We need a myoelectric left hand that people can try before their own socket is made: four fingers that each move by themselves, a thumb that bends and swings across the palm under power, a wrist set with the other hand, and a bench stand. We're a start-up with clinics waiting, so first sets soon, then 60 a year. The wearer puts on two ordinary muscle electrodes (5 to 19 V); visitors without them should be able to work it too. Show two fingers in skin covers and two bare. Hand and wrist must later fit a forearm socket with a 42 mm round opening, so give the stand the same opening.

I want 10 N at a fingertip anywhere in its travel, 15 N in a key pinch, a fist in 1.5 s, and 1.5 kg hung over the four fingers in any wrist position. It must keep its grip with the power off. A knock on a digit may cost a cheap part, never a drive, and a clinic technician should swap that part with hand tools. The wrist turns at least 80 degrees each way and bends 25 forward. Stay under 90 mm across the knuckles, 220 mm from wrist joint to longest fingertip, 700 g for the hand and 1.2 kg for the set, on a 130 mm circle of bench. Some benches can be drilled, others can't. It's used indoors and dry, from a 7.4 V pack. Nobody wearing electrodes may ever be connected to the charger, and its mains adapter must meet IEC 60601-1 with 2 MOPP.

Parts and outside work should stay under 2,500 euros a set. The maker is a small precision machine shop: one fitter builds about five sets a month, and they don't go below a 3 mm cutter in deep pockets.

## Design

**What sets the size of the drives**

The hung load is mild: 1.5 kg over four fingers is 3.7 N each. The 10 N fingertip and the 15 N pinch size the drives, and a knock sizes the structure. Four fingers and two thumb motions mean six motors.

**Finding room for the finger motors**

A 12 mm planetary gearmotor is 31 mm long and its screw needs 13 mm of stroke, 44 mm together. A first phalanx has only 35 mm between joints, so the finger drives go into the palm. Fingers at 19.5 mm pitch keep the hand 82 mm wide. Each drive reaches 74.5 mm below its knuckle, which the palm can hold.

Each finger is a module on one milled 7075 housing. The channel corners have a 1.6 mm radius, for the shop's 3 mm cutter. Two bowed steel followers couple the end phalanx to the knuckle, so one motor bends both joints. The first phalanx is a flat aluminium core between nylon side plates.

**A grip that stays shut**

A plain gear train would need current to hold. Four fingers at 1 A would empty the 2.6 Ah pack in 39 minutes. An M3 x 0.5 screw has a lead angle of 3.4 degrees, well under the friction angle of greased bronze on steel, 5.7 degrees at a friction of 0.1, so it locks itself.

At 1 A the 25:1 motor gives 44 mN m. With 27% efficiency the screw pulls 2π x 0.27 x 44 / 0.5 = 149 N. Two links work a 9 mm lever, whose arm is 6.4 mm with the finger open: 0.95 N m. Near open, the end phalanx turns about 2.6 degrees for each degree of knuckle. A point 35 mm beyond the middle joint therefore moves 35 + 35 x 2.6 = 126 mm per radian and presses with about 7.5 N.

That is short of 10 N. A 10.5 mm lever on 19 mm links, turned 19 degrees toward the palm, would reach it on a bare finger. Its arm is 8.6 mm with the finger open and 3.9 mm at full bend, where the fingertip moves only 56 mm per radian: 149 x 8.6 / 126 = 10.2 N and 149 x 3.9 / 56 = 10.4 N. The skins take about 0.05 N m at full bend, which leaves index and middle finger (149 x 3.9 - 50) / 56 = 9.5 N there. Turned 18 degrees instead, the lever would give about 10.1 N at both ends. Screw and motor can stay where they are. The stroke would grow from 12.7 to 14.3 mm. At 1,200 rpm the nut moves 10 mm/s, so a fist would take 1.4 s instead of 1.3 s. The model still has the 9 mm lever, whose force rises as the finger bends.

The screw floats on the motor shaft by a D socket, and a 4 x 9 mm thrust ball bearing takes its pull. The nut's trunnions run in slots in the housing, so the links' side pull stays off the screw.

**The part that breaks first**

A self-locking screw can't give way to a knock. The pin between links and lever is therefore hollow brass, 1.57 mm outside and 0.95 mm inside. Two sections of 1.23 mm² at 220 to 250 MPa shear at 540 to 615 N, at least 3.6 times the drive's pull and only 4 to 16% below the bearing's static 640 N. That margin hangs on the brass, so the pin's bore has to be set by shear tests. That is an estimated 34 to 39 N at the middle of an open finger's pad, 26 mm beyond the middle joint. The thumb has brass pins of its own for bending and for swing.

**Two thumb motions from one actuator layout**

The thumb's first segment is thick enough for a motor. A 42:1 head gives 74 mN m and 250 N on the same thread. Through levers of 8.5 mm, with a working arm of 7.1 mm at the least, that makes 1.8 N m or more. The pad moves at most about 105 mm per radian, the end joint included, so the pinch is about 17 N at the least.

The second actuator lies across the heel of the palm and turns the thumb's hub round a fixed 6 mm kingpin. Both use the same cradle and thread. Each cradle rocks on trunnions, because its nut travels on an arc. With the 42:1 motor the swing all the way across would take 1.8 s, longer than a fist may. It has the fingers' 25:1 motor instead, which takes 1.8 x 25 / 42 = 1.1 s and pushes 40% less, with 149 N.

**A wrist that locks and lifts off**

A knock of 39 N on a finger's pad, with an arm of 167 mm about the wrist joint, is 6.5 N m. A friction wrist gripping at 19 mm radius would need 6,500 / 19 / 0.3 = 1,140 N of clamping, too much to release with one hand. I use two spring plungers with hardened 2.5 mm pins. One locks the turn every 15 degrees to 90 each way; the other locks the bend at 0, 15 and 30 degrees. Both pins lock into holes in aluminium, since holes in nylon would crush.

The rotor, its collar and a keeper form a unit without the stand. The collar's skirt is 41.4 mm across, for the 42 mm opening.

**A light stand that a bent wrist can tip**

The stand is a printed PETG dome 113 mm across. Its steel floor weighs π x 51.5² x 3.04 mm x 7.85 g/cm³ = 0.2 kg before holes. Free on a table it should bear 1.5 kg with the wrist straight, but only about 0.5 kg with it bent. The 1.2 kg limit leaves no room for the ballast that would cure this. Two steel feet tapped M6 therefore let it be bolted to a bench. Each bolt clamps its own foot against the bench, so its preload doesn't load the printed dome.

For benches that can't be drilled, each set has an edge clamp in its box: an aluminium strap, screwed under both feet and folded round the bench's edge to a thumbscrew. It takes benches up to 40 mm thick. Its M6 screws are countersunk, so the strap lies flat on the bench. The model doesn't show the clamp yet. The strap weighs 190 x 40 x 4 mm x 2.7 g/cm³ = 82 g, about 110 g with its screws.

**Keeping the charger away from the wearer**

An interlock in software could fail closed. A two-pole changeover switch throws both poles of the pack either to the hand or to the charge controller, so no conductor joins the charge socket to the electrodes. The six motors at 1 A and 0.1 A of logic make 6.1 A, behind a 7.5 A fuse. A stop button on the back cuts all six drives. The service lead has a medically isolated converter in its plug, and two test keys serve visitors.

The wires rise through slots in rotor and wrist plate that pass the plugs at their upper ends. The thumb's flat lead has one loop for the bend and a rolling loop for the swing. Motor, harness and service connectors have different pin counts, so unlike leads can't be swapped.

**What sixty sets a year can pay for**

There are sixteen different nylon pieces. Even at an assumed 5,000 euros a mould, tooling would add 16 x 5,000 / 60 = 1,333 euros to each of the first year's sets, over half the budget. Powder-printed PA12 needs none, and lets shells carry posts and odd openings; only close seats are reamed.

Frame, knuckle comb and the thumb's carrier, hub and cheeks are milled aluminium, which also keeps the hand light. Links, followers and levers are laser-cut steel with reamed eyes. Screws and pins are turned. The pads, fingertips and two skin sleeves are silicone, pressed in moulds. The sleeves pull over the same finger that stands bare beside them.

**Building it, and opening it again**

The fitter builds four finger modules and two thumb actuators on the bench. Modules, board and shell go onto the frame, then the wrist plate comes up from below with the thumb already on it. Leads are plugged in before the back cover closes; the comb, tips and sleeves come last.

To replace a finger's brass pin, the technician takes off the comb's ten screws, slackens a grub screw and pushes the pin out through a notch. The thumb's pins lie under its cheeks. With the back cover off, the wires from the stand unplugged at the board and drawn down through the wrist, the set screw slack, the stop screw and wrist pin out and the bend plunger pulled, the hand comes off its wrist.

**Check against the brief**

No set goes out without the longer lever and the stronger motors that the fingertips still need, nor without the edge clamp, the opening battery and the mains adapter named below.

- Fingertip 10 N: missed with the finger open, at about 7.5 N; an estimated 18 N at best when bent. It needs the turned 10.5 mm lever, with first phalanx, housing and brass pin worked out anew; its 10.1 N hang on the 27% taken for the screw and leave nothing for joint friction, so the motor must be stronger too; to be worked out, then tested.
- Key pinch 15 N: 17 N worked out before joint friction; to be tested.
- Fist in 1.5 s: 1.3 s for the fingers, 1.4 s with the longer lever, and 1.4 s for the thumb's full bend, at rated motor speed; to be tested. Swinging all the way across takes the thumb 1.1 s, and the controller does it while the thumb bends; one after the other they would take 2.5 s and miss. Whether the thumb clears the closing fingers on its way is to be tested.
- 1.5 kg in any wrist position: missed on a free stand with the wrist bent, about 0.5 kg; to be tested bolted down. On benches that can't be drilled the edge clamp takes the bolts' place; its hold is to be tested too.
- Grip without power: met by the screw's lead angle. The price is that nobody can open the hand by pushing on it. To free a caught finger when the hand has no power, each clinic gets a small 7.4 V battery, limited to 1 A, with a socket for the motors' plugs. With the back cover off it runs the closed drive open; to be tested on a hard grip.
- Knocks: brass pins with hand-tool access; their shear loads, and the thumb's axle under them, to be tested. A sideways knock on a finger has no such pin, and a knock near the knuckle loads the wrist's lock harder than one on the pad. At the middle joint the pin shears only at 615 x 6.4 / 35 = 112 N, which is 17 N m at the wrist; the lock and its nylon seats must be worked out for that before release. The finger pin takes ten screws to reach. Sideways, the first phalanx's nylon side plates must break before its core or the drive housing bends, as they come off with two screws and the middle pin. Close to the knuckle they can't help, and only the comb's prongs back the housing; both knocks are to be tested.
- Wrist: met, 90 degrees each way for the 80 asked, and 30 forward for 25. The metal between neighbouring bend-lock holes is only 0.7 mm; to be load tested.
- Size: met, 82 mm across the knuckles (limit 90), about 200 mm from wrist joint to fingertip (220), 113 mm foot (130). Electrodes, test keys and their leads lie beside the foot.
- Mass: estimated at 520 to 610 g for the hand and 970 to 1,050 g for the set without the edge clamp, so 1,080 to 1,160 g with it; to be weighed, since 40 g more could reach the limit.
- 42 mm opening and 7.4 V: met, by the 41.4 mm skirt and by a pack and motors of that voltage.
- Electrodes and visitors' keys: wired in; the control by them is to be tested. The board must feed the harness from the pack, whose 6.2 to 8.4 V suits the electrodes' 5 to 19 V, and not from its 3.3 V.
- Charger separation: met by the changeover switch while it is sound. Whether a welded contact, or a breakdown across open ones, could join the two sides isn't shown; the switch's data must rule it out, or another switch is needed. Each clinic gets a 12 V, 1.5 A mains adapter, bought to IEC 60601-1 with 2 MOPP; it isn't among the set's parts, nor in its mass.
- Indoor, dry use: met; there are no seals, so it must stay dry.
- 2,500 euros: not costed. Printed nylon, four like finger drives and one cradle design for both thumb motions serve it. Prices for all parts and outside work have to be added up first.
- First sets soon, then five a month: not shown. The fitter's hours per set and the delivery times of bought parts and moulds are still to be worked out.

design.py (build123d, millimetres) builds the pieces and their assembly, and ends with product, the parts list, where each made piece names the folder of its shop programs. Its other words: bodies: what moves as one, the first standing still; joins: how the copies of a body hold; joints: a tree, each at 0 in the pose drawn; stops: copies that meet at the end of a range; loops: pins that close a linkage; couples: gears, screws, belts and cables; springs: their two ends; cables: drawn only; order: each copy with the way it comes from, and how far; show: about six seconds of the product at work; beside: lies by the product; slings: cloth or cord fast to two bodies; bends: pressed aside as the other moves; yearly: how many are made in a year; spec: the ratings, loads, sizes and flows of such a product; drives: what moves each axis; tools: tool points with their payload. Part 1 of 5:

FILE: design.py
"""Myoelectric left hand with six motors, on its wrist unit and display stand."""

import functools
import math
from bisect import bisect
from itertools import accumulate, combinations

from build123d import *


# ---- Stand
DOME_TOP = 75
DOME_OUTSIDE = [(56.4, 0), (52, 20), (46, 42), (40, 58), (34, 69), (27.5, DOME_TOP)]  # radius, height
DOME_INSIDE = [(53.9, 0), (49.5, 20), (43.5, 42), (37.3, 58), (32.5, 66.5), (27.5, 71)]
DOME_MOUTH_R = 21  # takes the wrist unit's skirt, as the end of a forearm socket does
NOTCHES, NOTCH_W, NOTCH_H = (-108, 98), 12, 5.5  # bearings from +x; the rear one lets the harness out
DOME_HOLE = (-106, 63, 3.5)  # bearing, height, diameter
FLOOR_Z, FLOOR_T, FLOOR_R = 6, 3.04, 51.5  # 11 gauge
FLOOR_SCREW_R, FLOOR_SCREWS = 46.5, (30, 150, 270)
FLOOR_WAY = (-6, 33, 8)  # x, y and diameter of the harness's hole
BENCH_BOLTS, BENCH_BOLT_D = [(22, 30), (-22, -30)], 6  # free, the stand bears 0.5 kg on a bent wrist; for the full load it is bolted down
BENCH_FOOT_D, BENCH_FLANGE = 12, (15, 1.5)  # each bolt draws a steel foot onto the bench, level with the dome's rim; the flange's diameter and thickness
HARNESS_D = 3
TIE_STRAP, TIE_HEAD = (3.6, 1.2), (6.4, 6.2, 4.6)  # width and thickness; length, width and height
CELL_D, PACK_L = 19, 69  # two 18650 cells side by side
PANEL_R, PANEL_Z, PANEL_LEAN, PANEL_T = 46.1, 42, 18, 1.6  # two flat lands on the dome's back
SWITCH_BEARING, SWITCH_LAND = 122, (25, 18)
JACK_BEARING, JACK_LAND, JACK_D, JACK_DEPTH = 82, (22, 22), 8, 13
FUSE_HOLDER, PACK_PLUG, WRIST_PLUG = ((-20, 2.5), (24, 9, 14)), ((10, 0), (20, 10.2, 5.2)), ((6, -28), (25, 13, 8))  # x and y; size
CHARGER, CHARGER_LEADS = ((-23, 27), (22, 12, 6)), [(9.5, -4.5), (6, -4.5), (9.5, 4.5), (6, 4.5)]  # x and y; size; plus and minus of its output, then of its input

# ---- Rocker switch
ROCKER_SWITCH_L = 21  # rim length, in front of the panel
ROCKER_SWITCH_W = 15  # rim width
ROCKER_SWITCH_RIM = 2  # rim thickness
ROCKER_SWITCH_CUT_L = 19.2  # cut-out length
ROCKER_SWITCH_CUT_W = 13  # cut-out width
ROCKER_SWITCH_PANEL_MIN = 0.8  # thinnest panel
ROCKER_SWITCH_PANEL_MAX = 2.5  # thickest panel
ROCKER_SWITCH_DEPTH = 12.5  # body depth behind the panel's front, without the tabs
ROCKER_SWITCH_TILT = 10  # tilt of the rocker to either side
ROCKER_SWITCH_TAB_W = 3.7  # width of the tabs
ROCKER_SWITCH_TAB_L = 7.5  # length of the tabs
ROCKER_SWITCH_TABS = [[x, y] for x in (0, 7, -7) for y in (3.2, -3.2)]  # tabs' places, x and y: both poles of the common, of I and of O

# ---- Wrist unit
COLLAR_D, COLLAR_H, COLLAR_LEDGE, COLLAR_RIM_D = 51, 11, 8.5, 46
COLLAR_SEAM = (6.7, 0.5, 0.3)  # height, width, depth
COLLAR_SCREW_R, COLLAR_SCREWS = 23.3, (30, 150, 270)
COLLAR_RIB, SKIRT_R, SKIRT_H = 2, DOME_MOUTH_R - 0.3, 4  # the rotor's index ring lies on the rib, and its keeper under the skirt
ROTOR_D, ROTOR_H, SPIGOT_D = 38, 8.4, 33.1
ROTOR_DIMPLE, GUARD_POST, GUARD_T = ((14, 7.4), 4.6, 1.2), ((6.3, 9.9), (-14.6, -9.6), 6.6), 2.4  # place, diameter, depth; x, y, height
ORING_BORE, ORING_CORD, ORING_Z = 30, 2, -1.2  # friction ring
INDEX_H, INDEX_GAP, INDEX_KEY, INDEX_KEYS = 4.6, 0.1, (8, 2.4), (255, 315, 15)  # the metal ring with the turn's lock holes: height, glue gap, its notches' width and depth, their bearings
TURN_RANGE, TURN_PLAY, TURN_STEP, TURN_LOCK = 92, 0.25, 15, (135, COLLAR_RIB + INDEX_H / 2)  # locked every 15 degrees to 90; the plunger's bearing and height
KEEPER_R, KEEPER_T, KEEPER_SCREW_R, KEEPER_SCREWS, STOP_HALF = 18.4, 1.9, 11, (-20, 90, 200), 12  # its tab ends the turn
ROTOR_WAY = (0, -10.5, 11.6, 6)  # x, y, length and width of the slot that the leads pass with their plugs on
SPOUT_WALL, SPOUT_L, SPOUT_GAP = 1.1, 3, 0.2  # the slot runs on through the keeper, so that no lead rubs on metal
LUG_X, LUG_T = 8.2, 6.8
WRIST_PIVOT, WRIST_PIN_D, SET_SCREW_L = (-2, 88.5), 4, 6  # y and z; diameter
LOCK_R, LOCK_ANGLE, LOCK_PIN_D, LOCK_TRAVEL, LOCK_DEPTH = 12.5, 37, 2.5, 3, 3.5
FLEX_PLUNGER, TURN_PLUNGER = (5, LUG_T, 2.85), (6, 11, 2.55)  # diameter and length of the body's seat, and how far the pin stands out
LOCK_HOLE_D, LOCK_MOUTH_D = LOCK_PIN_D + 0.05, 2.8
LOCK_BORES, LOCK_COLLAR, LOCK_SEAT, LOCK_SPRING = (3.8, 3.4), -5.8, 0.6, (0.3, 3.3, 7, 11)  # for collar and spring; z of the spring's ends; wire, outside, coils, free length
LUG_EYES, LOCK_PLATE_T, LOCK_PLATE_EYES = (5.5, 3.8), 1.9, (4.5, 3.8, 3)  # radii round wrist pin, plunger and dowel; a steel plate lines the near lug
LOCK_ANCHOR, LOCK_DOWEL, LOCK_DOWEL_X = (9, 79.5), (3, 12), 0.6  # y and z, diameter and length, and inner end of the dowel through the plate's foot
STOP_SCREW, STOP_INSERT_L = (LOCK_PIN_D, 10), 5.7  # thread and length
WRIST_RANGE, WRIST_STEP, SOLE_GAP = 30, 15, 0.3  # three locked places
TONGUE_W, TONGUE_SCREWS = 16, [(0, -2.5), (0, 5)]
PLATE_D, PLATE_Z, PLATE_T, PLATE_Y = 54, 100, 5, -16
PLATE_TOP = PLATE_Z + PLATE_T
PLATE_WAY = (2, -11.1, 13, 7.5)  # x, y, length and width
CUP_D, CUP_H, CUP_VENT = 10, 2.5, 1.9  # a bronze cup in the plate bears the swing cradle's lower trunnion; the hole under it takes a drift

# ---- Palm: z, thumb side, little-finger side, front, back, fullness of (back, front), y of the widest line
PALM = [(PLATE_TOP + 0.1, -26.3, 26.3, -42.3, 10.3, (2, 2), -16), (112, -31, 28.5, -42, 11, (2.4, 2.1), -14), (121, -36, 31, -39.5, 11.5, (2.9, 2.3), -11),
        (130, -38.5, 33.5, -34, 12, (3.3, 2.7), -9), (137, -39.5, 35, -28, 12, (3.5, 3.6), -7.5), (144, -40, 36, -23, 12, (3.5, 5.5), -6.5),
        (162, -40.5, 38.5, -22.5, 11.5, (3.6, 7), -6), (177, -40.8, 40.5, -22.5, 9.5, (4, 7), -6), (190, -40.8, 40.8, -22.5, 6, (4, 7), -6)]
WALL = 1.8
FRAME_Y, FRAME_T, FRAME_BACK, FRAME_BEAM = -3, 3, 4, 3.2  # front face, plate thickness, backs of the prongs and of their beam
PALM_EDGE = [(-45, 183.5), (-22, 184), (-3, 185), (2, 182), (16, 180.5), (22, 178), (29, 177), (45, 175)]  # where shells and comb meet
FOOT_BLOCK, FOOT_SCREWS = (30, 8, 3.5), [(-11.5, 0.25), (11.5, 0.25)]  # width, height, back face
SPINE = (3.5, 125)  # half width and top
FRAME_WINDOW = (4.5, 22.5, 114, 123)  # x and z limits, on both sides
SHELL_SCREWS = [(-36.5, -22.2, 150.5), (36, -20.2, 168.5)]  # seats of the screws that reach the frame; the first stands on a boss
BRIDGE_SCREWS = [(-1.7, -25.2, 138), (22.5, -25.5, 135.5), (19.2, -31.8, 109.8)]
SHELL_WINDOW = [(16.5, 113), (27, 114), (27.6, 121), (25.5, 131.5), (16.5, 131)]
WINDOW_Y, WINDOW_SPLAY = -29, 45  # behind this y the window's edge turns inward, and meets the skin bluntly
SHELL_SEAM, SEAM_W = [(-13.8, 180), (-14, 158), (-15, 146), (-17.5, 135.5), (-19.5, 127), (-20.5, 119), (-22.5, 114), (-25, 112.5), (-25, 103)], 0.4  # y and z, down the little-finger side
BRIDGE_Z, BRIDGE_H, BRIDGE_SEAT, BRIDGE_BACK_SCREWS = 131, 8.5, -1, [(-17.1, 135), (29.6, 136)]
CLAMP_SCREW, POST_Y = (20.5, -31.9, 115.5), (-30.3, -25.4)
COVER_SCREWS, COVER_SEAT = [(-35.5, 174), (34, 160), (-29.5, 124), (26.5, 123)], 3
PAD_OUTLINE = [(-35.5, 180.5), (-17, 182), (-2.5, 182), (2.5, 179), (17.5, 177.5), (22.5, 175), (34.5, 172), (29, 140), (-19, 143.5), (-24, 147), (-31, 148), (-36.5, 155)]
PAD_SEAT, PAD_T, PAD_SCREWS = -21.8, 1.3, [(-30, 176.5), (26.5, 168.5)]
PAD_LEDGE = 1.7  # inside the shell, beyond the pad's edge and behind its seat: it joins the seat to the heel's sloping wall
PAD_PEGS = [(-31, 164), (-29, 153), (-16, 147.5), (-2, 146.5), (12, 145.5), (25, 144.5), (27.5, 156), (12, 173.5), (-3, 177.5), (-16, 177.5), (-12, 162), (8, 160)]
PEG_NECK, PEG_HEAD, PEG_ROOM = (3, 1.2), (4.4, 1.8), 5  # diameter and length; the heads button into counterbores behind the shell's wall
RIB_CENTRE, RIB_PITCH, RIBS, FAINT_RIBS = (-27, 145), 3.6, (15, 2.8, 1.2), (17, 1.8, 0.3)  # count, width, height; the ribs run on faintly beyond their field
RIB_FIELD = [(-40, 172.5), (-24, 172.5), (-20, 178), (-2, 177), (20, 171), (22, 164), (34, 163), (34, 135), (-40, 135)]

# ---- Board
BOARD_Y, BOARD_T = 1.5, 1.2
BOARD_OUTLINE = [(-23, 127), (23, 127), (29.5, 133.5), (29.5, 173), (-30, 173), (-30, 134)]  # x, z
BOARD_SCREWS = [(-21, 169), (19, 169), (-23.5, 132.5), (23.5, 132.5)]
SOCKETS = {"index": (-15, 130), "middle": (-5, 130), "ring": (5, 130), "little": (15, 130),
           "thumb": (-15, 147), "service": (-5, 147), "harness": (4.5, 147), "swing": (15, 147)}  # x, z; all face down
MOTOR_WAYS, OTHER_WAYS = 6, {"service": 4, "harness": 7}  # each pin-out has a pin count of its own, so unlike leads can't change places
POWER_PLUG, BUTTON, GROMMET, RELIEF_D, RELIEF_BARB = (25.3, 143), (0, 168), (-27.5, -8, 113), 5.6, 1.5
LAMP, COVER_WAY = (9.5, 169.5), (17.5, 120)  # x, z; the battery's wires leave the back cover by a keyhole

# ---- Gearmotor, 12 mm, 7.4 V, with a threaded nose and a Hall encoder
MOTOR_D, MOTOR_L, NOSE_D, NOSE_PITCH, NOSE_L = 12, 31, 10, 0.75, 4
SHAFT_D, SHAFT_FLAT, SHAFT_L = 3, 1, 5  # the flat lies 1 from the axis
SHAFT_PLAY, PILOT_D, PILOT_Y, PILOT_DEPTH = 0.06, 2.5, 0.25, 5.8  # each screw floats on its shaft by a broached D; the pilot hole runs on for the chips
THRUST_BEARING, THRUST_RACE, SEAT_PLAY = (4, 9, 4), 1.2, 0.02  # F4-9M: bore, outside, height
WASHER_T, SHIM_T, END_FLOAT = 0.5, 0.2, 0.05  # the shim under the motor's shoulder is picked to leave this float

# ---- Fingers: x and z of the knuckle, fan, first phalanx, follower, knuckle angle as drawn, knuckle range
KNUCKLE_Y, PITCH = -5, 19.5
LONG, SHORT, LONG_FOLLOWER, SHORT_FOLLOWER = 35, 30, 37.2, 31.9
FINGERS = {"index": (-1.5 * PITCH, 201, -3, LONG, LONG_FOLLOWER, 7, 90), "middle": (-0.5 * PITCH, 202, -1, LONG, LONG_FOLLOWER, 3, 90),
           "ring": (0.5 * PITCH, 199.5, 3, LONG, LONG_FOLLOWER, 0, 90), "little": (1.5 * PITCH, 193, 8, SHORT, SHORT_FOLLOWER, 6, 85)}  # at 85 the little finger's tip lies on the pad
SLOT_W, SLOT_DEPTH, COMB_HALF, COMB_FRONT, PRONG_R, PRONG_EDGE = 10.3, 13.3, 40.5, -21, 9, (0.8, 2)
PRONGS = [(210.3, 183.7, 7.5, 19.5), (210.7, 184.4, 7, 18.5), (208.8, 185, 6.5, 18.5), (202.8, 180.8, 6, 17.5), (200.5, 176.6, 6.5, 17.5)]  # top, foot, two screws below the top
BAND_H, BAND_Y, COMB_SEAT = 2.2, (-20, -18.7), (-11.5, -15.8)  # the strip that joins the prongs; seats of the upper and lower screws
HOUSING_W, HOUSING_FOOT_W, CHANNEL_W, CHEEK_R, HOUSING_FRONT, HOUSING_BACK = 10, 13, 7.4, 8.7, -13.5, FRAME_Y - KNUCKLE_Y
SCREW_Y, NUT_FLOOR, THRUST_Z, NOSE_Z, SCREW_TIP = -7, -32, -33.5, -43.5, -12.3  # along the drive, from the knuckle
HOUSING_FOOT, HOUSING_SCREWS = NOSE_Z - NOSE_L + SHIM_T, (-24, -40.5)
LEAD_D, LEAD, HUB_D, JOURNAL_D = 3, 0.5, 7.5, THRUST_BEARING[0] - 0.03
NUT_D, CORE_T, TRUNNION_D, TRUNNION_END = 7, 4.5, 2.5, HOUSING_W / 2 - 0.05
GUIDE_Z, GUIDE_MOUTH = (-28.6, -14.2), 135  # the trunnions run in a slot in each cheek: its ends, and the bearing of its way in
LEVER, LEVER_ANGLE, LINK_L = 9, 47, 22
ANCHOR_R, ANCHOR_ANGLE, CRANK_R, CRANK_ANGLE = 6.5, 45, 7.5, 47  # the follower's pins
LINK_T, LINK_X, EYE_R, FOLLOWER_W, FOLLOWER_BOW = 1.21, 2.35, 2.3, 1.6, 0.5
PIVOT_D, LINK_PIN_D, PLAY, PRESS, BUSH_PRESS, LEAD_IN = 3, 2, 0.03, 0.02, 0.03, 0.3
BUSH_D, BUSH_L, BUSH_HEAD_D, BUSH_MOUTH_D = 4, 7.3, 4.6, 4.2
BUSH_PLAY, BUSH_CLOSE_IN = 0.05, 0.02  # a bush's running play when it is pressed in, and what the press takes off its reamed bore
LINK_EYE_D = 2.5  # the followers are pressed up to the shoulders of their pin
LEVER_PIN_D, SHEAR_BORE, SHEAR_DEPTH, SHEAR_WAIST = 1.6, 0.95, 2, (1.45, 1.85)  # the lever pin is bored from both ends; diameter and width of its waist
PIN_WAY, GRUB, GRUB_DEPTH = (3.5, 3.2), (1.6, 2), 3.4  # knuckle angle and diameter of the cheeks' notch for the lever pin; thread and length of its grub screw, and its hole
MIDDLE_HEAD, MIDDLE_SEAT, MIDDLE_BOSS_D, INSERT_L = (4.6, 1.1), -6.1, 6, 2.5  # the middle joint's shoulder screw: its head's diameter and height, and x of its seat
REAMED_OFF, KNURL_PRESS = 0.02, 0.08  # a printed hole is drawn as printed and the reamer takes this much more; seats of knurls
PHALANX_HALF, SIDE_X, PHALANX_FRONT, PHALANX_BACK, PHALANX_TOP_R = 7.25, 4.6, -9.3, 8.3, 7
SIDE_SCREWS, SIDE_BOSS_R, SIDE_HOLE = [(-5.3, 15.2), (5, 17)], 2.1, 1.7
CORE_FRONT, CORE_BACK, CORE_GAP, CORE_CORNER = -7.15, 6.95, 0.15, 1.25  # the core lies between two lips of the inner plate
OPEN_STOP = 54  # the bearing of the core's step, which lands on the anchor pin with the finger straight
TIP_BEND, TIP_RIM, TIP_RIM_SLOPE, TIP_SCREW = 18, 7.8, 17, (6, 0.3, 15.5)
TIP = [(0, -7.3, 7.3, -7.5, 8.6, 2.7, 0.5), (14, -7.6, 7.6, -8.1, 8.3, 2.7, 0.3), (26, -7.3, 7.3, -8, 6.8, 2.6, -0.3), (37, -6.6, 6.6, -7.2, 5, 2.4, -1), (46.5, -5.8, 5.8, -6.6, 3.6, 2.2, -1.5)]
END_EYES, END_TIP = (4.8, 2.5), (-1.2, 37.2, 2.8)  # radii at pivot and crank; y, z and radius under the fingertip
STUD_PITCH, STUD_R, STUD_H = 2, 0.65, 0.5
SLEEVE_RIM, SLEEVE_RIM_SLOPE, SKIRT_WALL, SKIRT_TOP = 9.5, -12, 0.7, 16  # the thin skirt folds against the comb
SLEEVE_ROOM = [(24, -8.2, 8.2, -10.8, 9.5, 4.3, -0.5), (33, -8.2, 8.2, -10.6, 9.5, 4.3, -0.5), (44, -8, 8, -10.6, 7.5, 4, -1.5)]
SLEEVE_TIP = [(4, -7.7, 7.7, -8, 8.5, 2.7, 0.5), *[(z + 0.4, x0 - 0.25, x1 + 0.25, y0 - 0.4, y1 + 0.25, n, mid) for z, x0, x1, y0, y1, n, mid in TIP[1:]]]  # its room round the fingertip
SLEEVES = {"index": [(2, -10.6, 9.4, -14, 11, 3, -0.5), (20, -10.2, 9.5, -13.2, 11.2, 3, -0.5), (36, -10, 9.6, -13, 11.2, 3, -0.6), (49, -9.6, 9.4, -18.3, 6.8, 2.8, -5),
                     (61, -8.8, 8.8, -24.3, -1, 2.5, -12.5), (73, -8, 8, -29.5, -11, 2.3, -20), (83.5, -7.4, 7.4, -31.5, -17, 2.1, -24)],
           "middle": [(2, -9.6, 9.8, -13.6, 11.2, 3, -0.5), (20, -9.7, 9.7, -13, 11.6, 3, -0.5), (36, -9.7, 9.7, -12.8, 12, 3, -0.6), (48, -9.6, 9.6, -15.8, 9, 2.8, -3),
                      (60, -9, 9, -20.8, 2, 2.5, -9), (73, -8.2, 8.2, -25.5, -8, 2.2, -16), (85, -7.4, 7.4, -27.5, -13, 2.1, -20)]}
CREASES, NAIL, NAIL_DOWN, NAIL_DEPTH = (27, 32, 54), (9.5, 7.5), 6, 0.7  # the nail's width and length, and its middle below the tip

# ---- The thumb's two actuators: a lead screw on thrust bearings, in a cradle that swings on trunnions; z runs from the motor's nose
CRADLE_W, CRADLE_Z, CRADLE_PIVOT, CRADLE_PIN_D, CRADLE_PIN_END, CRADLE_PLAY = 11.4, (SHIM_T - NOSE_L, 10.7), 0.3, 8, 7.4, 0.05
CRADLE_FLOOR, SPINDLE_SHOULDER, SPINDLE_TIP = 9.3, 10.1, 27.8
DISC_ID, DISC_OD, DISC_T, DISC_CONE, DISC_PRELOAD = 4.2, 8, 0.4, 0.2, 0.01  # DIN 2093 A 8; two nested pairs bear the bending actuator's ball bearing
DISC_SEAT, SPINDLE_GIVE = (3.2, 9, 0.8), 0.28  # their washer, ISO 7093 M3; the spindle's foot lands on it after this travel
ARM_R, BARREL_D, BARREL_W = 8.5, 6, 5  # the arm that each works on, and the nuts

# ---- Thumb swing
SWING_AXIS, SWING, SWING_RANGE = (-27, -33), 35, 80
SWING_Z, SWING_ARM, SWING_HEADING = 111.3, 142, (10.2, 13.4)  # the arm's bearing on the carrier; the actuator's mean heading, and that with the thumb at the side
STEM_D, STEM_L, STEM_POST_R, STEM_POST_Z = 5, 5.8, 3.5, 114  # the nut's stem turns in a post on the hub's arm
SWING_HUB_D, SWING_HUB_Z, HUB_ARM_R, HUB_ARM_TOP = 10, (116, 138.4), 6, 119.8  # the carrier sits on the hub, and only a shear pin turns it
HUB_ARM_ROOM = [(-15, -9.5), (4.5, -9.5), (8.3, 10), (-15, 10)]  # under the carrier, for the swing's whole range once the pin has sheared
SWING_PIN_Z, SWING_PIN_TIP, SWING_PIN_HEAD = 127, 3.7, (4.4, 0.8)  # its tip from the axis; diameter and depth of its head's seat
GEARBOX_TOP, DRUM_R, FLARE_R, FLARE_ANGLE, FLARE_H, GEARBOX_EDGE = 117.6, 8.7, 35, 30, 2.8, (-12, -38.5)
GEARBOX_PLAN = [(-11, -35.8), (-1.5, -34), (-6.2, -9.2), (-39.6, -16.8), (-39.6, -32.5)]
GEARBOX_ROOM, GEARBOX_FLOOR = (13.6, 29, 12.8), 108.6  # width; reach from the cradle's pivot of the spindle's and of the cradle's room
GEARBOX_SCREWS, LID_SCREWS, GEARBOX_DOWELS, DOWEL_Z = [(-15, -33.5), (-19, -14.7)], [(-5.3, -31.5), (-9, -12.6)], [(-10.2, -32.4), (-14, -13.6)], 103
LID_Z, LID_T, LID_PLAN = SWING_Z + CRADLE_W / 2 + 0.1, 2.66, [(-12.4, -35.4), (-1.6, -33.9), (-6.3, -9.4), (-16.8, -11.7), (-15, -23.4)]
LID_RELIEF = (3.6, 7, 0.4)  # over the motor: from the cradle's pivot, width, depth
KINGPIN_D, KINGPIN_FOOT, KINGPIN_STUD, CLIP_GROOVE_D, CLIP_D, CLIP_T = 6, 106, (2.4, 150.4), 5, 11, 0.7  # the stud's diameter and top; DIN 6799 clip
SWING_BUSH, SWING_FLANGE, CLIP_FLOOR = (8, 6), (9.4, 0.4), 138.7  # diameter and length of seat and flange
BOSS_Z, BOSS_H, BOSS_R, BOSS_HOLE_D = 141, 5.5, 7.2, 3.8  # the boss only guards the pin's top, and clears its stud

# ---- Thumb
CARRIER_Z, CARRIER_HALF, CARRIER_FRONT, CARRIER_BACK, CHEEK_T, RECESS_R = (118, 140.6), 9.8, -7.6, 7.5, 3, 13.6
CARRIER_FLAT, CLIP_SCREW_Z, LEAD_CLIP = ((CARRIER_HALF, 1), (6, 5.6)), 121, (5.4, 1.8)  # the ends of the flat that the lead's clip sits on; the clip's width and thickness
CLIP_HOLE = (2.8, 4.6)  # depth of its screw's thread, and of the hole, which runs through to the bore
HORN_Y, HORN_TOP, HORN_STUD, STUD_SIZES = -14.2, 124.3, (-12, 122.1), (2.5, 1.8)  # two horns hold the levers and stop the thumb both ways
STUD_BORE = (1.15, 2.6)  # diameter and depth
RIBBON, RIBBON_Z = (4.8, 0.8), 127.25  # width and thickness of a motor's lead, and its height round the carrier
THUMB_PIVOT, THUMB_L, THUMB_RISE, THUMB_RANGE = (21, 127.7), 47, 39, (-5, 55)  # out from the swing axis, z
THUMB_SHAFT_D, THUMB_COLLAR_D, THUMB_ARM, THUMB_CRADLE = 5, 7, 35, (4.8, 20)  # the arm's bearing and the cradle's pivot in the segment's y and z
LEVER_X, LEVER_T, LEVER_EYES, THUMB_TRUNNION_D = 2.6, 1.9, (3, 4.3, 2.3), 3  # radii round nut, shaft and stud
CHEEK_SCREWS, CHEEK_EDGE = [(5, 136.3), (4.2, 131), (5, 123.5), (9.3, 121)], 1
CHEEK_HOLE, CHEEK_SEAT = 1.9, (3.5, 1.2)  # for the screws of cheeks and tip plates; diameter and depth of the heads' seats
CHEEK_NOTCH = (-7.7, HUB_ARM_TOP + 0.15, 1.25)  # y, z and corner of the far cheek's way for the hub's arm
ROD_D, ROD_X, ROD_BEND, ROD_HOOK = 1.2, 9.05, 1.2, 2.9
HOOK_HOLE, HOOK_MOUTH, HOOK_DEPTH = ROD_D + 0.1, 2.3, 2.3  # blind in the tip plates
ROD_FOOT, ROD_HEAD = (3.2, -7.9), (1.5, 9.3)  # along and toward the pad, from the base pivot and from the end pivot
GRIP_SEAT, GRIP_SPAN, GRIP_RIBS, GRIP_PITCH, GRIP_SCREW, GRIP_PEG = 6, (8, 41), 13, 2.1, (-4.8, -7.5, 35), (5.2, 21)
SEGMENT = [(-12, -8.3, 8.3, -10, 16, 5, 2), (3, -8.3, 8.3, -10, 14.8, 5, 2), (22, -8.3, 8.3, -10, 13.2, 5, 1.5), (45, -8.3, 8.3, -10, 10.2, 5, 0), (58, -8.3, 8.3, -10, 10, 5, 0)]
SEGMENT_END_R, SEGMENT_HUB_R, SEGMENT_HALF, SEGMENT_BOSS_D = 9, 7.2, CARRIER_HALF - 0.2, 8
PIVOT_HEAD_D, STUB_D, SHANK_D, SHANK_L = 8, 4.5, 4, 3.3
PIVOT_SEATS = (1, 1.2)  # depth of the heads' seats in the cheeks and in the tip plates
SEGMENT_SEAM = [(12.1, -2.2), (12.3, 10.4), (8.3, 42.8)]  # y and z; behind it the far half laps over the near one
SEGMENT_SCREWS, SEGMENT_TIE = [(-6, 13.6, 1), (-6, 10, 39.7)], (6.4, -2.2, 14)  # seats on the back
ROOT_ROOM = [(12.7, 10.4), (12.3, -7.4), (4.8, -8.4), (2, -14), (-14, -14), (-14, 1), (-8.3, 1), (-6, 7), (-4, 10.4)]
LEAD_WAY = [(-4, 7), (-4, 25), (0, 25), (0, 57), (-8.6, 57), (-8.6, 49), (-6, 34), (-6, 7)]
THUMB_TIP = [(6, -9.7, 9.7, -11, 9.5, 3.2, 0), (18, -9.7, 9.7, -13, 9.4, 3.2, -1), (28, -9.6, 9.6, -11.5, 8.8, 2.8, -0.5), (42.5, -8.2, 8.2, -6, 7.8, 2.3, 1.5)]
THUMB_NAIL = (12, 13, 17.5, 9.9)  # the raised plate on the tip's back: width, length, z, y
THUMB_PAD_SEAT, KEEL_SCREW = ((10, 6), (42, -2.5)), (-6.2, 4, 35.5)
KEEL_PIN, KEEL_PIN_L, KEEL_W, KEEL_R = (-1.1, 18.7), 18, 6, 2.3  # the pad's keel lies in a pocket, on the screw and on a pin between the tip plates
TIP_PLATE_SCREWS = [(16.5, -1.2), (21, -1.6)]

# ---- On the table: x, y and turn
TABLE_BUTTONS, TABLE_PLUGS, ELECTRODE_PLUG, SERVICE_PLUG = [(4, 85, 20), (22, 91, 55)], [(50, 144, 60), (78, 96, -140)], (76, 126, -10), (112, -32, -35)
ELECTRODES = [(138, 143, 25), (148, 123, 25)]

BASE = (Align.CENTER, Align.CENTER, Align.MIN)
X, Y, Z = Vector(1, 0, 0), Vector(0, 1, 0), Vector(0, 0, 1)


# ---------------------------------------------------------------- geometry
def polar(r, angle, about=(0, 0)):
    return about[0] + r * math.cos(math.radians(angle)), about[1] + r * math.sin(math.radians(angle))


def bearing(a, b):
    return math.degrees(math.atan2(b[1] - a[1], b[0] - a[0]))


def side(x):
    """Sketch plane across x, with y and z as its axes."""
    return Plane.YZ.offset(x)


def front(y):
    """Sketch plane across y, with x and z as its axes; it faces -y."""
    return Plane.XZ.offset(-y)


def outline(*points):
    """A face through points; a pair of points is an arc through the first to the second."""
    edges, here = [], points[0]
    for p in (*points[1:], points[0]):
        if isinstance(p[0], tuple):
            edges.append(Edge.make_three_point_arc(here, *p))
            here = p[1]
        elif math.dist(here, p) > 1e-6:
            edges.append(Edge.make_line(here, p))
            here = p
    face = Face(Wire(edges))
    return face if face.normal_at().Z > 0 else -face


def belt(a, ra, b, rb):
    """The face inside a belt round two circles."""
    way, open_by = bearing(a, b), math.degrees(math.acos((ra - rb) / math.dist(a, b)))
    return outline(polar(ra, way + open_by, a), (polar(ra, way + 180, a), polar(ra, way - open_by, a)), polar(rb, way - open_by, b), (polar(rb, way, b), polar(rb, way + open_by, b)))


def rod(at, way, d, length, mode=Mode.ADD):
    with Locations(Plane(at, z_dir=way)):
        Cylinder(d / 2, length, align=BASE, mode=mode)


def bore(at, way, d, depth):
    rod(at, way, d, depth, Mode.SUBTRACT)


def sink(at, way, d, head):
    """A 90 degree countersink or lead-in."""
    with Locations(Plane(at, z_dir=way)):
        Cone(head / 2, d / 2, (head - d) / 2, align=BASE, mode=Mode.SUBTRACT)


def eye(at, way, d, depth, through=False):
    """A bore with a lead-in, at both ends if it runs through."""
    bore(at, way, d, depth)
    sink(at, way, d, d + 2 * LEAD_IN)
    if through:
        sink(Vector(at) + way * depth, -way, d, d + 2 * LEAD_IN)


def tapped(at, way, d, core, depth, drilled):
    bore(at, way, d, depth)
    bore(at, way, core, drilled)


def block(x, y, z, mode=Mode.ADD):
    with Locations((min(x), min(y), min(z))):
        Box(abs(x[1] - x[0]), abs(y[1] - y[0]), abs(z[1] - z[0]), align=Align.MIN, mode=mode)


def spun(*points):
    """Revolves (radius, z) points about z."""
    with BuildSketch(Plane.XZ) as half:
        add(outline(*points))
    revolve(half.sketch, Axis.Z)


def hexagon(flats):
    return outline(*[polar(flats / math.sqrt(3), 60 * k) for k in range(6)])


def skin_point(row, turn):
    """On the section (z, x0, x1, y0, y1, n, mid): turn 0 is +x, 90 the back, -90 the front."""
    z, x0, x1, y0, y1, n, mid = row
    c, s = math.cos(math.radians(turn)), math.sin(math.radians(turn))
    power = n[s < 0] if isinstance(n, tuple) else n
    return (x0 + x1) / 2 + (x1 - x0) / 2 * math.copysign(abs(c) ** (2 / power), c), mid + ((y1 if s > 0 else y0) - mid) * (abs(s) if abs(s) > 1e-9 else 0) ** (2 / power), z


def along_section(row, start, end, shares):
    """Points at these shares of the way round from one turn to another."""
    fine = [skin_point(row, start + (end - start) * k / 400) for k in range(401)]
    run = [0, *accumulate(map(math.dist, fine, fine[1:]))]
    spots = [(min(bisect(run, run[-1] * share), 400) - 1, run[-1] * share) for share in shares]
    return [Vector(*(a + (b - a) * (s - run[i]) / (run[i + 1] - run[i]) for a, b in zip(fine[i], fine[i + 1]))) for i, s in spots], run[-1]


def section(row):
    edges = []
    for way in (1, -1):
        points, length = along_section(row, 0, 180 * way, [k / 14 for k in range(15)])
        edges.append(Edge.make_spline(points, [Y * (way * length / 14), Y * (-way * length / 14)], parameters=list(range(15)), scale=False))
    return Wire(edges)


def even(rows, count):
    """Rows at even steps, on curves that pass through the given ones and never overshoot them."""
    flat = [(*r[:5], *(r[5] if isinstance(r[5], tuple) else (r[5], r[5])), r[6]) for r in rows]
    steps = [math.hypot(b[0] - a[0], max(abs(v - u) for u, v in zip(a[1:5], b[1:5]))) for a, b in zip(flat, flat[1:])]
    rates = [[(v - u) / h for u, v in zip(a, b)] for a, b, h in zip(flat, flat[1:], steps)]
    slopes = [rates[0], *([2 * p * q / (p + q) if p * q > 0 else 0 for p, q in zip(a, b)] for a, b in zip(rates, rates[1:])), rates[-1]]
    out = []
    for i in range(count):
        s, k = i * sum(steps) / (count - 1), 0
        while k < len(steps) - 1 and s > steps[k]:
            s, k = s - steps[k], k + 1
        t, h = s / steps[k], steps[k]
        r = [(1 + 2 * t) * (1 - t) ** 2 * a + t * (1 - t) ** 2 * h * p + t * t * (3 - 2 * t) * b + t * t * (t - 1) * h * q for a, b, p, q in zip(flat[k], flat[k + 1], slopes[k], slopes[k + 1])]
        out.append((*r[:5], (r[5], r[6]), r[7]))
    return out


@functools.cache
def fine_rows(rows):
    return [(*r[:5], *r[5], r[6]) for r in even(rows, 120)]


def row_at(rows, z):
    fine = fine_rows(tuple(rows))
    k = min(max(bisect([r[0] for r in fine], z), 1), len(fine) - 1)
    share = (z - fine[k - 1][0]) / (fine[k][0] - fine[k - 1][0])
    r = [a + (b - a) * share for a, b in zip(fine[k - 1], fine[k])]
    return (*r[:5], (r[5], r[6]), r[7])


def domed(rows, depth):
    """The rows, closed by a dome over their last depth."""
    out = [r for r in rows if r[0] < rows[-1][0] - depth - 1]
    for share in (1, 0.97, 0.9, 0.8, 0.65, 0.5, 0.3, 0.12):
        z, x0, x1, y0, y1, n, mid = row_at(rows, rows[-1][0] - depth * (1 - math.sqrt(1 - share ** 2)))
        out.append((z, x0 * share, x1 * share, mid + (y0 - mid) * share, mid + (y1 - mid) * share, n, mid))
    return out


def inside(rows, wall):
    """Rows of the room within that wall, which runs past both ends."""
    near = [(rows[max(k - 1, 0)], rows[min(k + 1, len(rows) - 1)]) for k in range(len(rows))]
    out = [(r[0], *(r[i] + wall * math.hypot(1, (b[i] - a[i]) / (b[0] - a[0])) * (1 if i % 2 else -1) for i in range(1, 5)), *r[5:]) for r, (a, b) in zip(rows, near)]
    return [(out[0][0] - 0.5, *out[0][1:]), *out[1:-1], (out[-1][0] + 0.5, *out[-1][1:])]


def body(rows, count=22):
    return Solid.make_loft([section(r) for r in even(rows, count)])


def studs(rows, first, last, reach):
    """Grip studs in staggered rows on the front of a body, to reach(z) each way from its middle."""
    out = []
    for k in range(int((last - first) / (STUD_PITCH * 0.87)) + 1):
        z = first + k * STUD_PITCH * 0.87
        length = along_section(row_at(rows, z), 0, -180, [0])[1]
        shares = [0.5 + (j + k % 2 / 2) * STUD_PITCH / length for j in range(-8, 8) if abs(j + k % 2 / 2) * STUD_PITCH <= reach(z)]
        here, aside, above = (along_section(row_at(rows, z + up), 0, -180, [s + on for s in shares])[0] for up, on in ((0, 0), (0, 0.01), (0.3, 0)))
        for p, q, r in zip(here, aside, above):
            out_of = (r - p).cross(q - p).normalized()
            out.append(Solid.make_cone(STUD_R + 0.2, STUD_R - 0.3, STUD_H + 0.4, Plane(p - out_of * 0.4, z_dir=out_of)))
    return out


def meet(a, ra, b, rb, hand):
    """Where two links from a and b meet, to the left (1) or right (-1) of the line from a to b."""
    apart = math.dist(a, b)
    return polar(ra, bearing(a, b) + hand * math.degrees(math.acos((ra ** 2 + apart ** 2 - rb ** 2) / (2 * ra * apart))), a)


ANCHOR, CRANK, LEVER_PIN = polar(ANCHOR_R, ANCHOR_ANGLE), polar(CRANK_R, 180 - CRANK_ANGLE), polar(LEVER, 180 - LEVER_ANGLE)


def finger_at(name, angle=None):
    """The linkage at a knuckle angle, in y and z from the knuckle: middle pivot, follower pin, end phalanx's turn, lever pin, nut."""
    length, follower, drawn = FINGERS[name][3:6]
    angle = drawn if angle is None else angle
    middle, lever = polar(length, 90 + angle), polar(LEVER, 180 - LEVER_ANGLE + angle)
    crank = meet(ANCHOR, follower, middle, CRANK_R, 1)
    nut = SCREW_Y, lever[1] - math.sqrt(LINK_L ** 2 - (lever[0] - SCREW_Y) ** 2)
    return middle, crank, (bearing(middle, crank) - 180 + CRANK_ANGLE + 90) % 360 - 90, lever, nut


def knuckle(name):
    x, z, fan = FINGERS[name][:3]
    return Pos(x, KNUCKLE_Y, z) * Rot(0, fan, 0)


def slot_edge(name, across, z):
    """x of a line beside the finger's own axis, at height z."""
    x, top, fan = FINGERS[name][:3]
    return x + across / math.cos(math.radians(fan)) + (z - top) * math.tan(math.radians(fan))


def prong_sides(k, z):
    names = list(FINGERS)
    return slot_edge(names[k - 1], SLOT_W / 2, z) if k else -COMB_HALF, slot_edge(names[k], -SLOT_W / 2, z) if k < 4 else COMB_HALF


def palm_sides(z):
    """The palm's two sides at the frame."""
    _, x0, x1, _, y1, n, mid = row_at(PALM, z)
    half = (x1 - x0) / 2 * (1 - ((FRAME_Y + FRAME_T / 2 - mid) / (y1 - mid)) ** n[0]) ** (1 / n[0])
    return (x0 + x1) / 2 - half, (x0 + x1) / 2 + half


def below_edge(shift):
    return outline(*[(x, z + shift) for x, z in PALM_EDGE], (PALM_EDGE[-1][0], 90), (PALM_EDGE[0][0], 90))


COMB_SCREWS = [(sum(prong_sides(k, top - down)) / 2, seat, top - down) for k, (top, _, *downs) in enumerate(PRONGS) for down, seat in zip(downs, COMB_SEAT)]
DRIVE_SCREWS = [(slot_edge(name, 0, z), z) for name, f in FINGERS.items() for z in (f[1] + down * math.cos(math.radians(f[2])) for down in HOUSING_SCREWS)]
LOCK = polar(LOCK_R, LOCK_ANGLE, WRIST_PIVOT)
LOCK_HOLES = [polar(LOCK_R, LOCK_ANGLE - turn, WRIST_PIVOT) for turn in range(0, WRIST_RANGE + 1, WRIST_STEP)]
ROTOR_TOP, ROTOR_FOOT = DOME_TOP + ROTOR_H, DOME_TOP - SKIRT_H - TURN_PLAY
TURN_HOLES = [Vector(*polar(1, TURN_LOCK[0] + k * TURN_STEP)) for k in range(-(TURN_RANGE // TURN_STEP), TURN_RANGE // TURN_STEP + 1)]
GUARD_SCREW = GUARD_POST[0][1] + GUARD_T, sum(GUARD_POST[1]) / 2, ROTOR_TOP + GUARD_POST[2] - 2.3
TIE = (FLOOR_WAY[0], FLOOR_WAY[1] - 1.6, FLOOR_Z + FLOOR_T + 6)

# The thumb's own frames: x across it, -y toward its pad, z along it. The carrier's -y points away from the swing axis.
CARRIER = Pos(*SWING_AXIS, 0) * Rot(0, 0, -SWING)
THUMB_BASE = Pos(0, -THUMB_PIVOT[0], THUMB_PIVOT[1]) * Rot(90 - THUMB_RISE, 0, 0) * Rot(0, 0, 180)
ROD_ENDS = Vector(0, -ROD_FOOT[1], ROD_FOOT[0]), Vector(0, -ROD_HEAD[1], THUMB_L + ROD_HEAD[0])
ROD_L = (ROD_ENDS[1] - ROD_ENDS[0]).length
ROD_ANCHOR = (THUMB_BASE * Pos(ROD_ENDS[0])).position


def on_segment(at, angle=0):
    """A point (y, z) of the carrier in the segment's y and z, with the thumb bent by that angle."""
    return tuple(((THUMB_BASE * Rot(angle, 0, 0)).inverse() * Pos(0, *at)).position)[1:]


def thumb_nut_at(angle=0):
    return polar(ARM_R, THUMB_ARM - angle)


def swing_nut_at(angle=0):
    return polar(ARM_R, SWING_ARM - SWING + angle, SWING_AXIS)


# With the thumb at the side, the hub's post stops on the cradle's face; opposed, it stops on the gearbox's wall.
SWING_CRADLE = polar(CRADLE_Z[1] - CRADLE_PIVOT + STEM_POST_R, SWING_HEADING[1], swing_nut_at(SWING - SWING_RANGE))
SWING_STOP_Y, SWING_LINE = swing_nut_at(SWING)[1] - STEM_POST_R, Pos(*SWING_CRADLE) * Rot(0, 0, SWING_HEADING[0])


def panel(turn):
    """A land on the dome at that bearing; z points out and x up."""
    return Rot(0, 0, turn) * Pos(PANEL_R, 0, PANEL_Z) * Rot(0, 90 - PANEL_LEAN, 0) * Rot(0, 0, 180)


# ---------------------------------------------------------------- fingers
def motor_bores(mouth, seat, through):
    """From the motor's side along z: its thread, the thrust bearing's seat and the screw's journal, to these depths."""
    tapped(mouth, Z, NOSE_D, NOSE_D - NOSE_PITCH + 0.05, NOSE_L + 1, NOSE_L + 2.2)
    sink(mouth, Z, NOSE_D, NOSE_D + 2 * LEAD_IN)
    bore(mouth, Z, THRUST_BEARING[1] + SEAT_PLAY, seat)
    bore(mouth, Z, THRUST_BEARING[0] + SEAT_PLAY, through)


PIN_NOTCH = polar(LEVER, 180 - LEVER_ANGLE + PIN_WAY[0])


def housing_flank():
    with BuildSketch() as flank:
        add(outline((HOUSING_BACK, HOUSING_FOOT), (HOUSING_BACK, -11.3), polar(CHEEK_R, -32), (polar(CHEEK_R, 90), (-CHEEK_R, 0)), (-CHEEK_R, -10.6), (HOUSING_FRONT, -13), (HOUSING_FRONT, HOUSING_FOOT)))
        fillet([v for v in flank.vertices() if -12 < v.Y < -10], 2.5)
    return flank.sketch


def make_drive_housing():
    foot = HOUSING_FOOT
    with BuildPart() as housing:
        with BuildSketch(side(0)):
            add(housing_flank())
            low, high = [(SCREW_Y, z) for z in GUIDE_Z]  # the nut's guide takes the links' side pull off the screw
            add([belt(high, TRUNNION_D / 2, end, TRUNNION_D / 2) for end in (low, polar(8, GUIDE_MOUTH, high))], mode=Mode.SUBTRACT)
            with Locations(PIN_NOTCH):
                Circle(PIN_WAY[1] / 2, mode=Mode.SUBTRACT)
        extrude(amount=HOUSING_W / 2, both=True)
        block((-HOUSING_FOOT_W / 2, HOUSING_FOOT_W / 2), (HOUSING_FRONT, HOUSING_BACK), (foot, NUT_FLOOR))
        with BuildSketch(front(SCREW_Y + NUT_D / 2 + 0.05)):  # the nut's channel
            with Locations((0, NUT_FLOOR)):
                RectangleRounded(CHANNEL_W, 60, 1.6, align=(Align.CENTER, Align.MIN))
        extrude(amount=12, mode=Mode.SUBTRACT)
        with BuildSketch(front(12)):  # the fork
            with Locations((0, -SLOT_DEPTH)):
                RectangleRounded(CHANNEL_W, 40, 1.6, align=(Align.CENTER, Align.MIN))
        extrude(amount=30, mode=Mode.SUBTRACT)
        eye((HOUSING_W / 2, 0, 0), -X, PIVOT_D - PRESS, HOUSING_W)
        eye((HOUSING_W / 2, *ANCHOR), -X, LINK_PIN_D - PRESS, HOUSING_W)
        motor_bores((0, SCREW_Y, foot), THRUST_Z - foot, NUT_FLOOR - foot + 0.1)
        for z in HOUSING_SCREWS:
            bore((0, HOUSING_BACK, z), -Y, 2, HOUSING_BACK - SCREW_Y)
    return housing.part


HUB_FOOT, HUB_TOP = NOSE_Z + WASHER_T + END_FLOAT, THRUST_Z - THRUST_BEARING[2]
LEAD_SCREW = [(HUB_D - 0.6, HUB_FOOT), (HUB_D, HUB_FOOT + 0.3), (HUB_D, HUB_TOP), (JOURNAL_D, HUB_TOP), (JOURNAL_D, NUT_FLOOR - 0.6), (LEAD_D, NUT_FLOOR - 0.6),
              (LEAD_D, SCREW_TIP - 0.4), (LEAD_D - 0.8, SCREW_TIP)]  # diameter, z
SOCKET_DEPTH = SHAFT_L - WASHER_T + END_FLOAT


def shaft_section():
    r, flat = (SHAFT_D + SHAFT_PLAY) / 2, SHAFT_FLAT + SHAFT_PLAY / 2
    half = math.sqrt(r ** 2 - flat ** 2)
    return outline((half, -flat), ((0, r), (-half, -flat)))


def shaft_socket(z):
    """The D that a motor's shaft drives, in an end face at z."""
    eye((0, PILOT_Y, z), Z, PILOT_D, PILOT_DEPTH)
    extrude(Pos(0, 0, z) * shaft_section(), amount=SOCKET_DEPTH, mode=Mode.SUBTRACT)


def make_lead_screw():
    with BuildPart() as screw:
        spun((0, HUB_FOOT), *[(d / 2, z) for d, z in LEAD_SCREW], (0, SCREW_TIP))
        shaft_socket(HUB_FOOT)
    return screw.part


def barrel_nut(d, width, trunnion, end):
    """A barrel along z with a trunnion at each end; the thread runs along y."""
    with BuildPart() as nut:
        Cylinder(d / 2, width)
        Cylinder((trunnion - PLAY) / 2, 2 * end)
        chamfer(nut.edges().group_by(Axis.Z)[0] + nut.edges().group_by(Axis.Z)[-1], 0.2)
        bore((0, -d, 0), Y, LEAD_D, 2 * d)
    return nut.part


def make_nut():
    return barrel_nut(NUT_D, CORE_T, TRUNNION_D, TRUNNION_END)

def make_lever_pin():
    """The finger's shear pin, of brass. It slides through core and links, and is hollow where they meet."""
    end, (waist, width) = LINK_X + LINK_T, SHEAR_WAIST
    with BuildPart() as pin:
        Cylinder((LEVER_PIN_D - PLAY) / 2, 2 * end)
        Cylinder(LEVER_PIN_D, width, mode=Mode.SUBTRACT)
        Cylinder(waist / 2, width)
        for way in (1, -1):
            bore((0, 0, way * end), Z * -way, SHEAR_BORE, SHEAR_DEPTH)
    return pin.part


def make_follower_pin():
    with BuildPart() as pin:
        Cylinder((LINK_EYE_D - PLAY) / 2, 2 * LINK_X)
        Cylinder((LINK_PIN_D + PRESS) / 2, 2 * (LINK_X + LINK_T))
        chamfer(pin.edges().group_by(Axis.Z)[0] + pin.edges().group_by(Axis.Z)[-1], 0.15)
    return pin.part


def make_drive_link():
    with BuildPart() as link:
        with BuildSketch():
            add(belt((0, 0), EYE_R + 0.2, (LINK_L, 0), EYE_R))
            Circle(TRUNNION_D / 2, mode=Mode.SUBTRACT)
            with Locations((LINK_L, 0)):
                Circle(LEVER_PIN_D / 2, mode=Mode.SUBTRACT)
        extrude(amount=LINK_T)
    return link.part


def follower(length):
    """A bowed strut, which passes behind the knuckle's bush and in front of the middle joint's."""
    half = FOLLOWER_W / 2
    with BuildPart() as link:
        with BuildSketch():
            add(outline((0, half), ((length / 2, half - FOLLOWER_BOW), (length, half)), (length, -half), ((length / 2, -half - FOLLOWER_BOW), (0, -half))))
            with Locations((0, 0), (length, 0)):
                Circle(EYE_R)
            Circle((LINK_PIN_D + PLAY) / 2, mode=Mode.SUBTRACT)
            with Locations((length, 0)):
                Circle(LINK_PIN_D / 2, mode=Mode.SUBTRACT)
        extrude(amount=LINK_T)
    return link.part


def make_follower():
    return follower(LONG_FOLLOWER)


def make_short_follower():
    return follower(SHORT_FOLLOWER)


def bush(inner, seat, length, flange, thick):
    """The flange lies under z = 0, and the seat above. Seat and bore have their sizes before pressing."""
    r = (seat + BUSH_PRESS) / 2
    with BuildPart() as sleeve:
        spun((0, -thick), (flange / 2, -thick), (flange / 2, 0), (r, 0), (r, length - 0.2), (r - 0.2, length), (0, length))
        bore((0, 0, -thick), Z, inner + BUSH_PLAY + BUSH_CLOSE_IN, thick + length)
    return sleeve.part


FINGER_BUSH = PIVOT_D, BUSH_D, (BUSH_L + CORE_T) / 2, BUSH_HEAD_D, (BUSH_L - CORE_T) / 2
MIDDLE_BOSS_X = BUSH_L / 2 + CORE_GAP
MIDDLE_PIN = [(1.5, MIDDLE_BOSS_X + 2.3), (2, MIDDLE_BOSS_X + 2.05), (2, MIDDLE_BOSS_X + 0.7), (1.5, MIDDLE_BOSS_X + 0.7), (1.5, MIDDLE_BOSS_X), (PIVOT_D, MIDDLE_BOSS_X),
              (PIVOT_D, MIDDLE_SEAT), (MIDDLE_HEAD[0], MIDDLE_SEAT), (MIDDLE_HEAD[0], MIDDLE_SEAT - MIDDLE_HEAD[1])]  # diameter, z
KEY_FLATS, KEY_DEPTH = 1.5, 1.2


def make_middle_pin():
    """A shoulder screw, M2, which ties the two side plates together."""
    head = MIDDLE_PIN[-1][1]
    with BuildPart() as pin:
        spun((0, MIDDLE_PIN[0][1]), *[(d / 2, z) for d, z in MIDDLE_PIN], (0, head))
        bore((0, 0, head), Z, KEY_FLATS - 0.05, KEY_DEPTH + 0.5)
        hex_socket(head + KEY_DEPTH, KEY_FLATS, KEY_DEPTH)
    return pin.part


def make_finger_bush():
    return bush(*FINGER_BUSH)


def phalanx(length):
    """A flat core; the step at its back stops on the anchor pin."""
    stop = polar(5, OPEN_STOP)
    with BuildPart() as core:
        with BuildSketch(side(0)) as shape:
            add(outline(polar(5, -50), ((-2, -6.6), (-7.2, -3.8)), ((-9.1, 0.5), (PHALANX_FRONT, 5)), (PHALANX_FRONT, 7.8), (CORE_FRONT, 9.2), (CORE_FRONT, length - 10.2), (-5.5, length - 8.8),
                        (1, length - 8.8), (CORE_BACK, length - 5.7), (CORE_BACK, 9.2), polar(10, OPEN_STOP), stop, (polar(5, 0), polar(5, -50))))
            fillet([v for v in shape.vertices() if min(math.dist((v.X, v.Y), p) for p in (stop, (CORE_FRONT, 9.2), (1, length - 8.8))) < 0.01], CORE_CORNER)
        extrude(amount=CORE_T / 2, both=True)
        for y, z in SIDE_SCREWS:
            bore((-CORE_T / 2, y, z), X, SIDE_HOLE, CORE_T)
        core_eyes(LEVER_PIN, LEVER_PIN_D)
        bore((0, PHALANX_FRONT, LEVER_PIN[1]), Y, GRUB[0], GRUB_DEPTH)
    return core.part


def core_eyes(pin, d):
    """The bush's seat, and the eye for a link's pin."""
    bore((CORE_T / 2, 0, 0), -X, BUSH_D, CORE_T)
    sink((CORE_T / 2, 0, 0), -X, BUSH_D, BUSH_MOUTH_D)
    eye((CORE_T / 2, *pin), -X, d, CORE_T)


def make_first_phalanx():
    return phalanx(LONG)


def make_short_phalanx():
    return phalanx(SHORT)


def side_plate(length, way):
    """way 1: toward the little finger, under the screws' heads; -1: toward the thumb, where they bite, with the finger's gripping face and its back."""
    pivot, pad, edge = (0, length), length - 11.5, SIDE_X - CORE_GAP
    with BuildPart() as plate:
        with BuildSketch(side(way * SIDE_X)) as shape:
            add(outline((PHALANX_BACK, 9.7), (0, 10.3), (PHALANX_FRONT, 14.5), (PHALANX_FRONT, length - 10), (-PHALANX_TOP_R, length + 1),
                        (polar(PHALANX_TOP_R, 110, pivot), polar(PHALANX_TOP_R, 65, pivot)), ((6.9, length + 3.3), (PHALANX_BACK, length - 2))))
            fillet([v for v in shape.vertices() if v.Y < 15], 2)
        extrude(amount=way * (PHALANX_HALF - SIDE_X))
        fillet(plate.faces().sort_by(Axis.X)[-(way > 0)].edges(), 1.4)
        if way < 0:
            with BuildSketch(front(CORE_FRONT - CORE_GAP)):
                add(outline((-CORE_T / 2, 9.8), (CORE_T / 2, 9.8), (edge, 13), (edge, pad), (-SIDE_X, pad), (-SIDE_X, 13)))
            extrude(amount=CORE_FRONT - CORE_GAP - PHALANX_FRONT + 0.2)
            with Locations(front(PHALANX_FRONT - 0.2)):
                with Locations((0, (13 + pad) / 2)), GridLocations(STUD_PITCH, STUD_PITCH, 4, int((pad - 13) / STUD_PITCH)):
                    Cone(STUD_R + 0.1, STUD_R - 0.2, STUD_H - 0.1, align=BASE)
            block((-SIDE_X, edge), (CORE_BACK + CORE_GAP, PHALANX_BACK), (10.5, length - 5.9))
            for y, z in SIDE_SCREWS:  # room for the outer plate's bosses
                bore((CORE_T / 2 - CORE_GAP, y, z), X, 2 * (SIDE_BOSS_R + CORE_GAP), 4)
        block((way * CORE_T / 2, way * SIDE_X), (3.5, CORE_BACK + CORE_GAP * (way < 0)), (length - 10, length - 7.5))  # bears on the core's end
        rod((way * SIDE_X, *pivot), X * -way, MIDDLE_BOSS_D, SIDE_X - MIDDLE_BOSS_X)
        if way > 0:
            bore((MIDDLE_BOSS_X, *pivot), X, 3, INSERT_L + 0.35)
        else:
            bore((-MIDDLE_BOSS_X, *pivot), -X, PIVOT_D + PLAY - REAMED_OFF, 4)
            bore((MIDDLE_SEAT, *pivot), -X, MIDDLE_HEAD[0] + 0.4, 2)
        for y, z in SIDE_SCREWS:
            rod((way * SIDE_X, y, z), X * -way, 2 * SIDE_BOSS_R, SIDE_X - CORE_T / 2)
            bore((0, y, z), X * way, SIDE_HOLE + 0.1 if way > 0 else 1.25, 8)
            if way > 0:
                bore((PHALANX_HALF - 1.3, y, z), X, 3.3, 2)
    return plate.part


def make_outer_plate():
    return side_plate(LONG, 1)


def make_inner_plate():
    return side_plate(LONG, -1)


def make_short_outer_plate():
    return side_plate(SHORT, 1)


def make_short_inner_plate():
    return side_plate(SHORT, -1)


def under_rim(distance, slope):
    """All that lies nearer to the pivot than a slanted rim."""
    return Rot(-slope, 0, 0) * Solid.make_box(60, 60, 40, Plane((-30, -30, distance - 40)))


def bone(turn=0):
    """The end phalanx's blank, turned about its pivot; at turn 0 it lies along the fingertip's z."""
    circles = [((0, 0), END_EYES[0]), (polar(CRANK_R, 180 - CRANK_ANGLE - TIP_BEND), END_EYES[1]), (END_TIP[:2], END_TIP[2])]
    with BuildPart() as blank:
        with BuildSketch(side(0)):
            for a, b in combinations(circles, 2):
                add(belt(*a, *b), rotation=turn)
        extrude(amount=CORE_T / 2, both=True)
    return blank.part


TIP_TAP = (Rot(TIP_BEND, 0, 0) * Pos(CORE_T / 2, *TIP_SCREW[1:])).position


def make_end_phalanx():
    with BuildPart() as end:
        add(bone(TIP_BEND))
        core_eyes(CRANK, LINK_EYE_D)
        bore(TIP_TAP, -X, 1.6, CORE_T)
    return end.part


def fingertip_form():
    """The studded tip's outside."""
    rows = domed(TIP, 7)
    with BuildPart() as tip:
        add(body(rows))
        add(studs(rows, 15.5, 40, lambda z: 7.2 if z < 35 else 5.2))
        add(under_rim(TIP_RIM, TIP_RIM_SLOPE + TIP_BEND), mode=Mode.SUBTRACT)
    return tip.part


def tip_screw_hole():
    """From the end phalanx's side outward, with the seat for the screw's head."""
    with BuildPart() as hole:
        rod(TIP_SCREW, X, 3.5, 15)
        rod(TIP_SCREW, -X, 1.7, TIP_SCREW[0] - CORE_T / 2)
    return hole.part


def make_fingertip():
    with BuildPart() as tip:
        add(fingertip_form())
        add(bone(), mode=Mode.SUBTRACT)
        add(tip_screw_hole(), mode=Mode.SUBTRACT)
    return tip.part
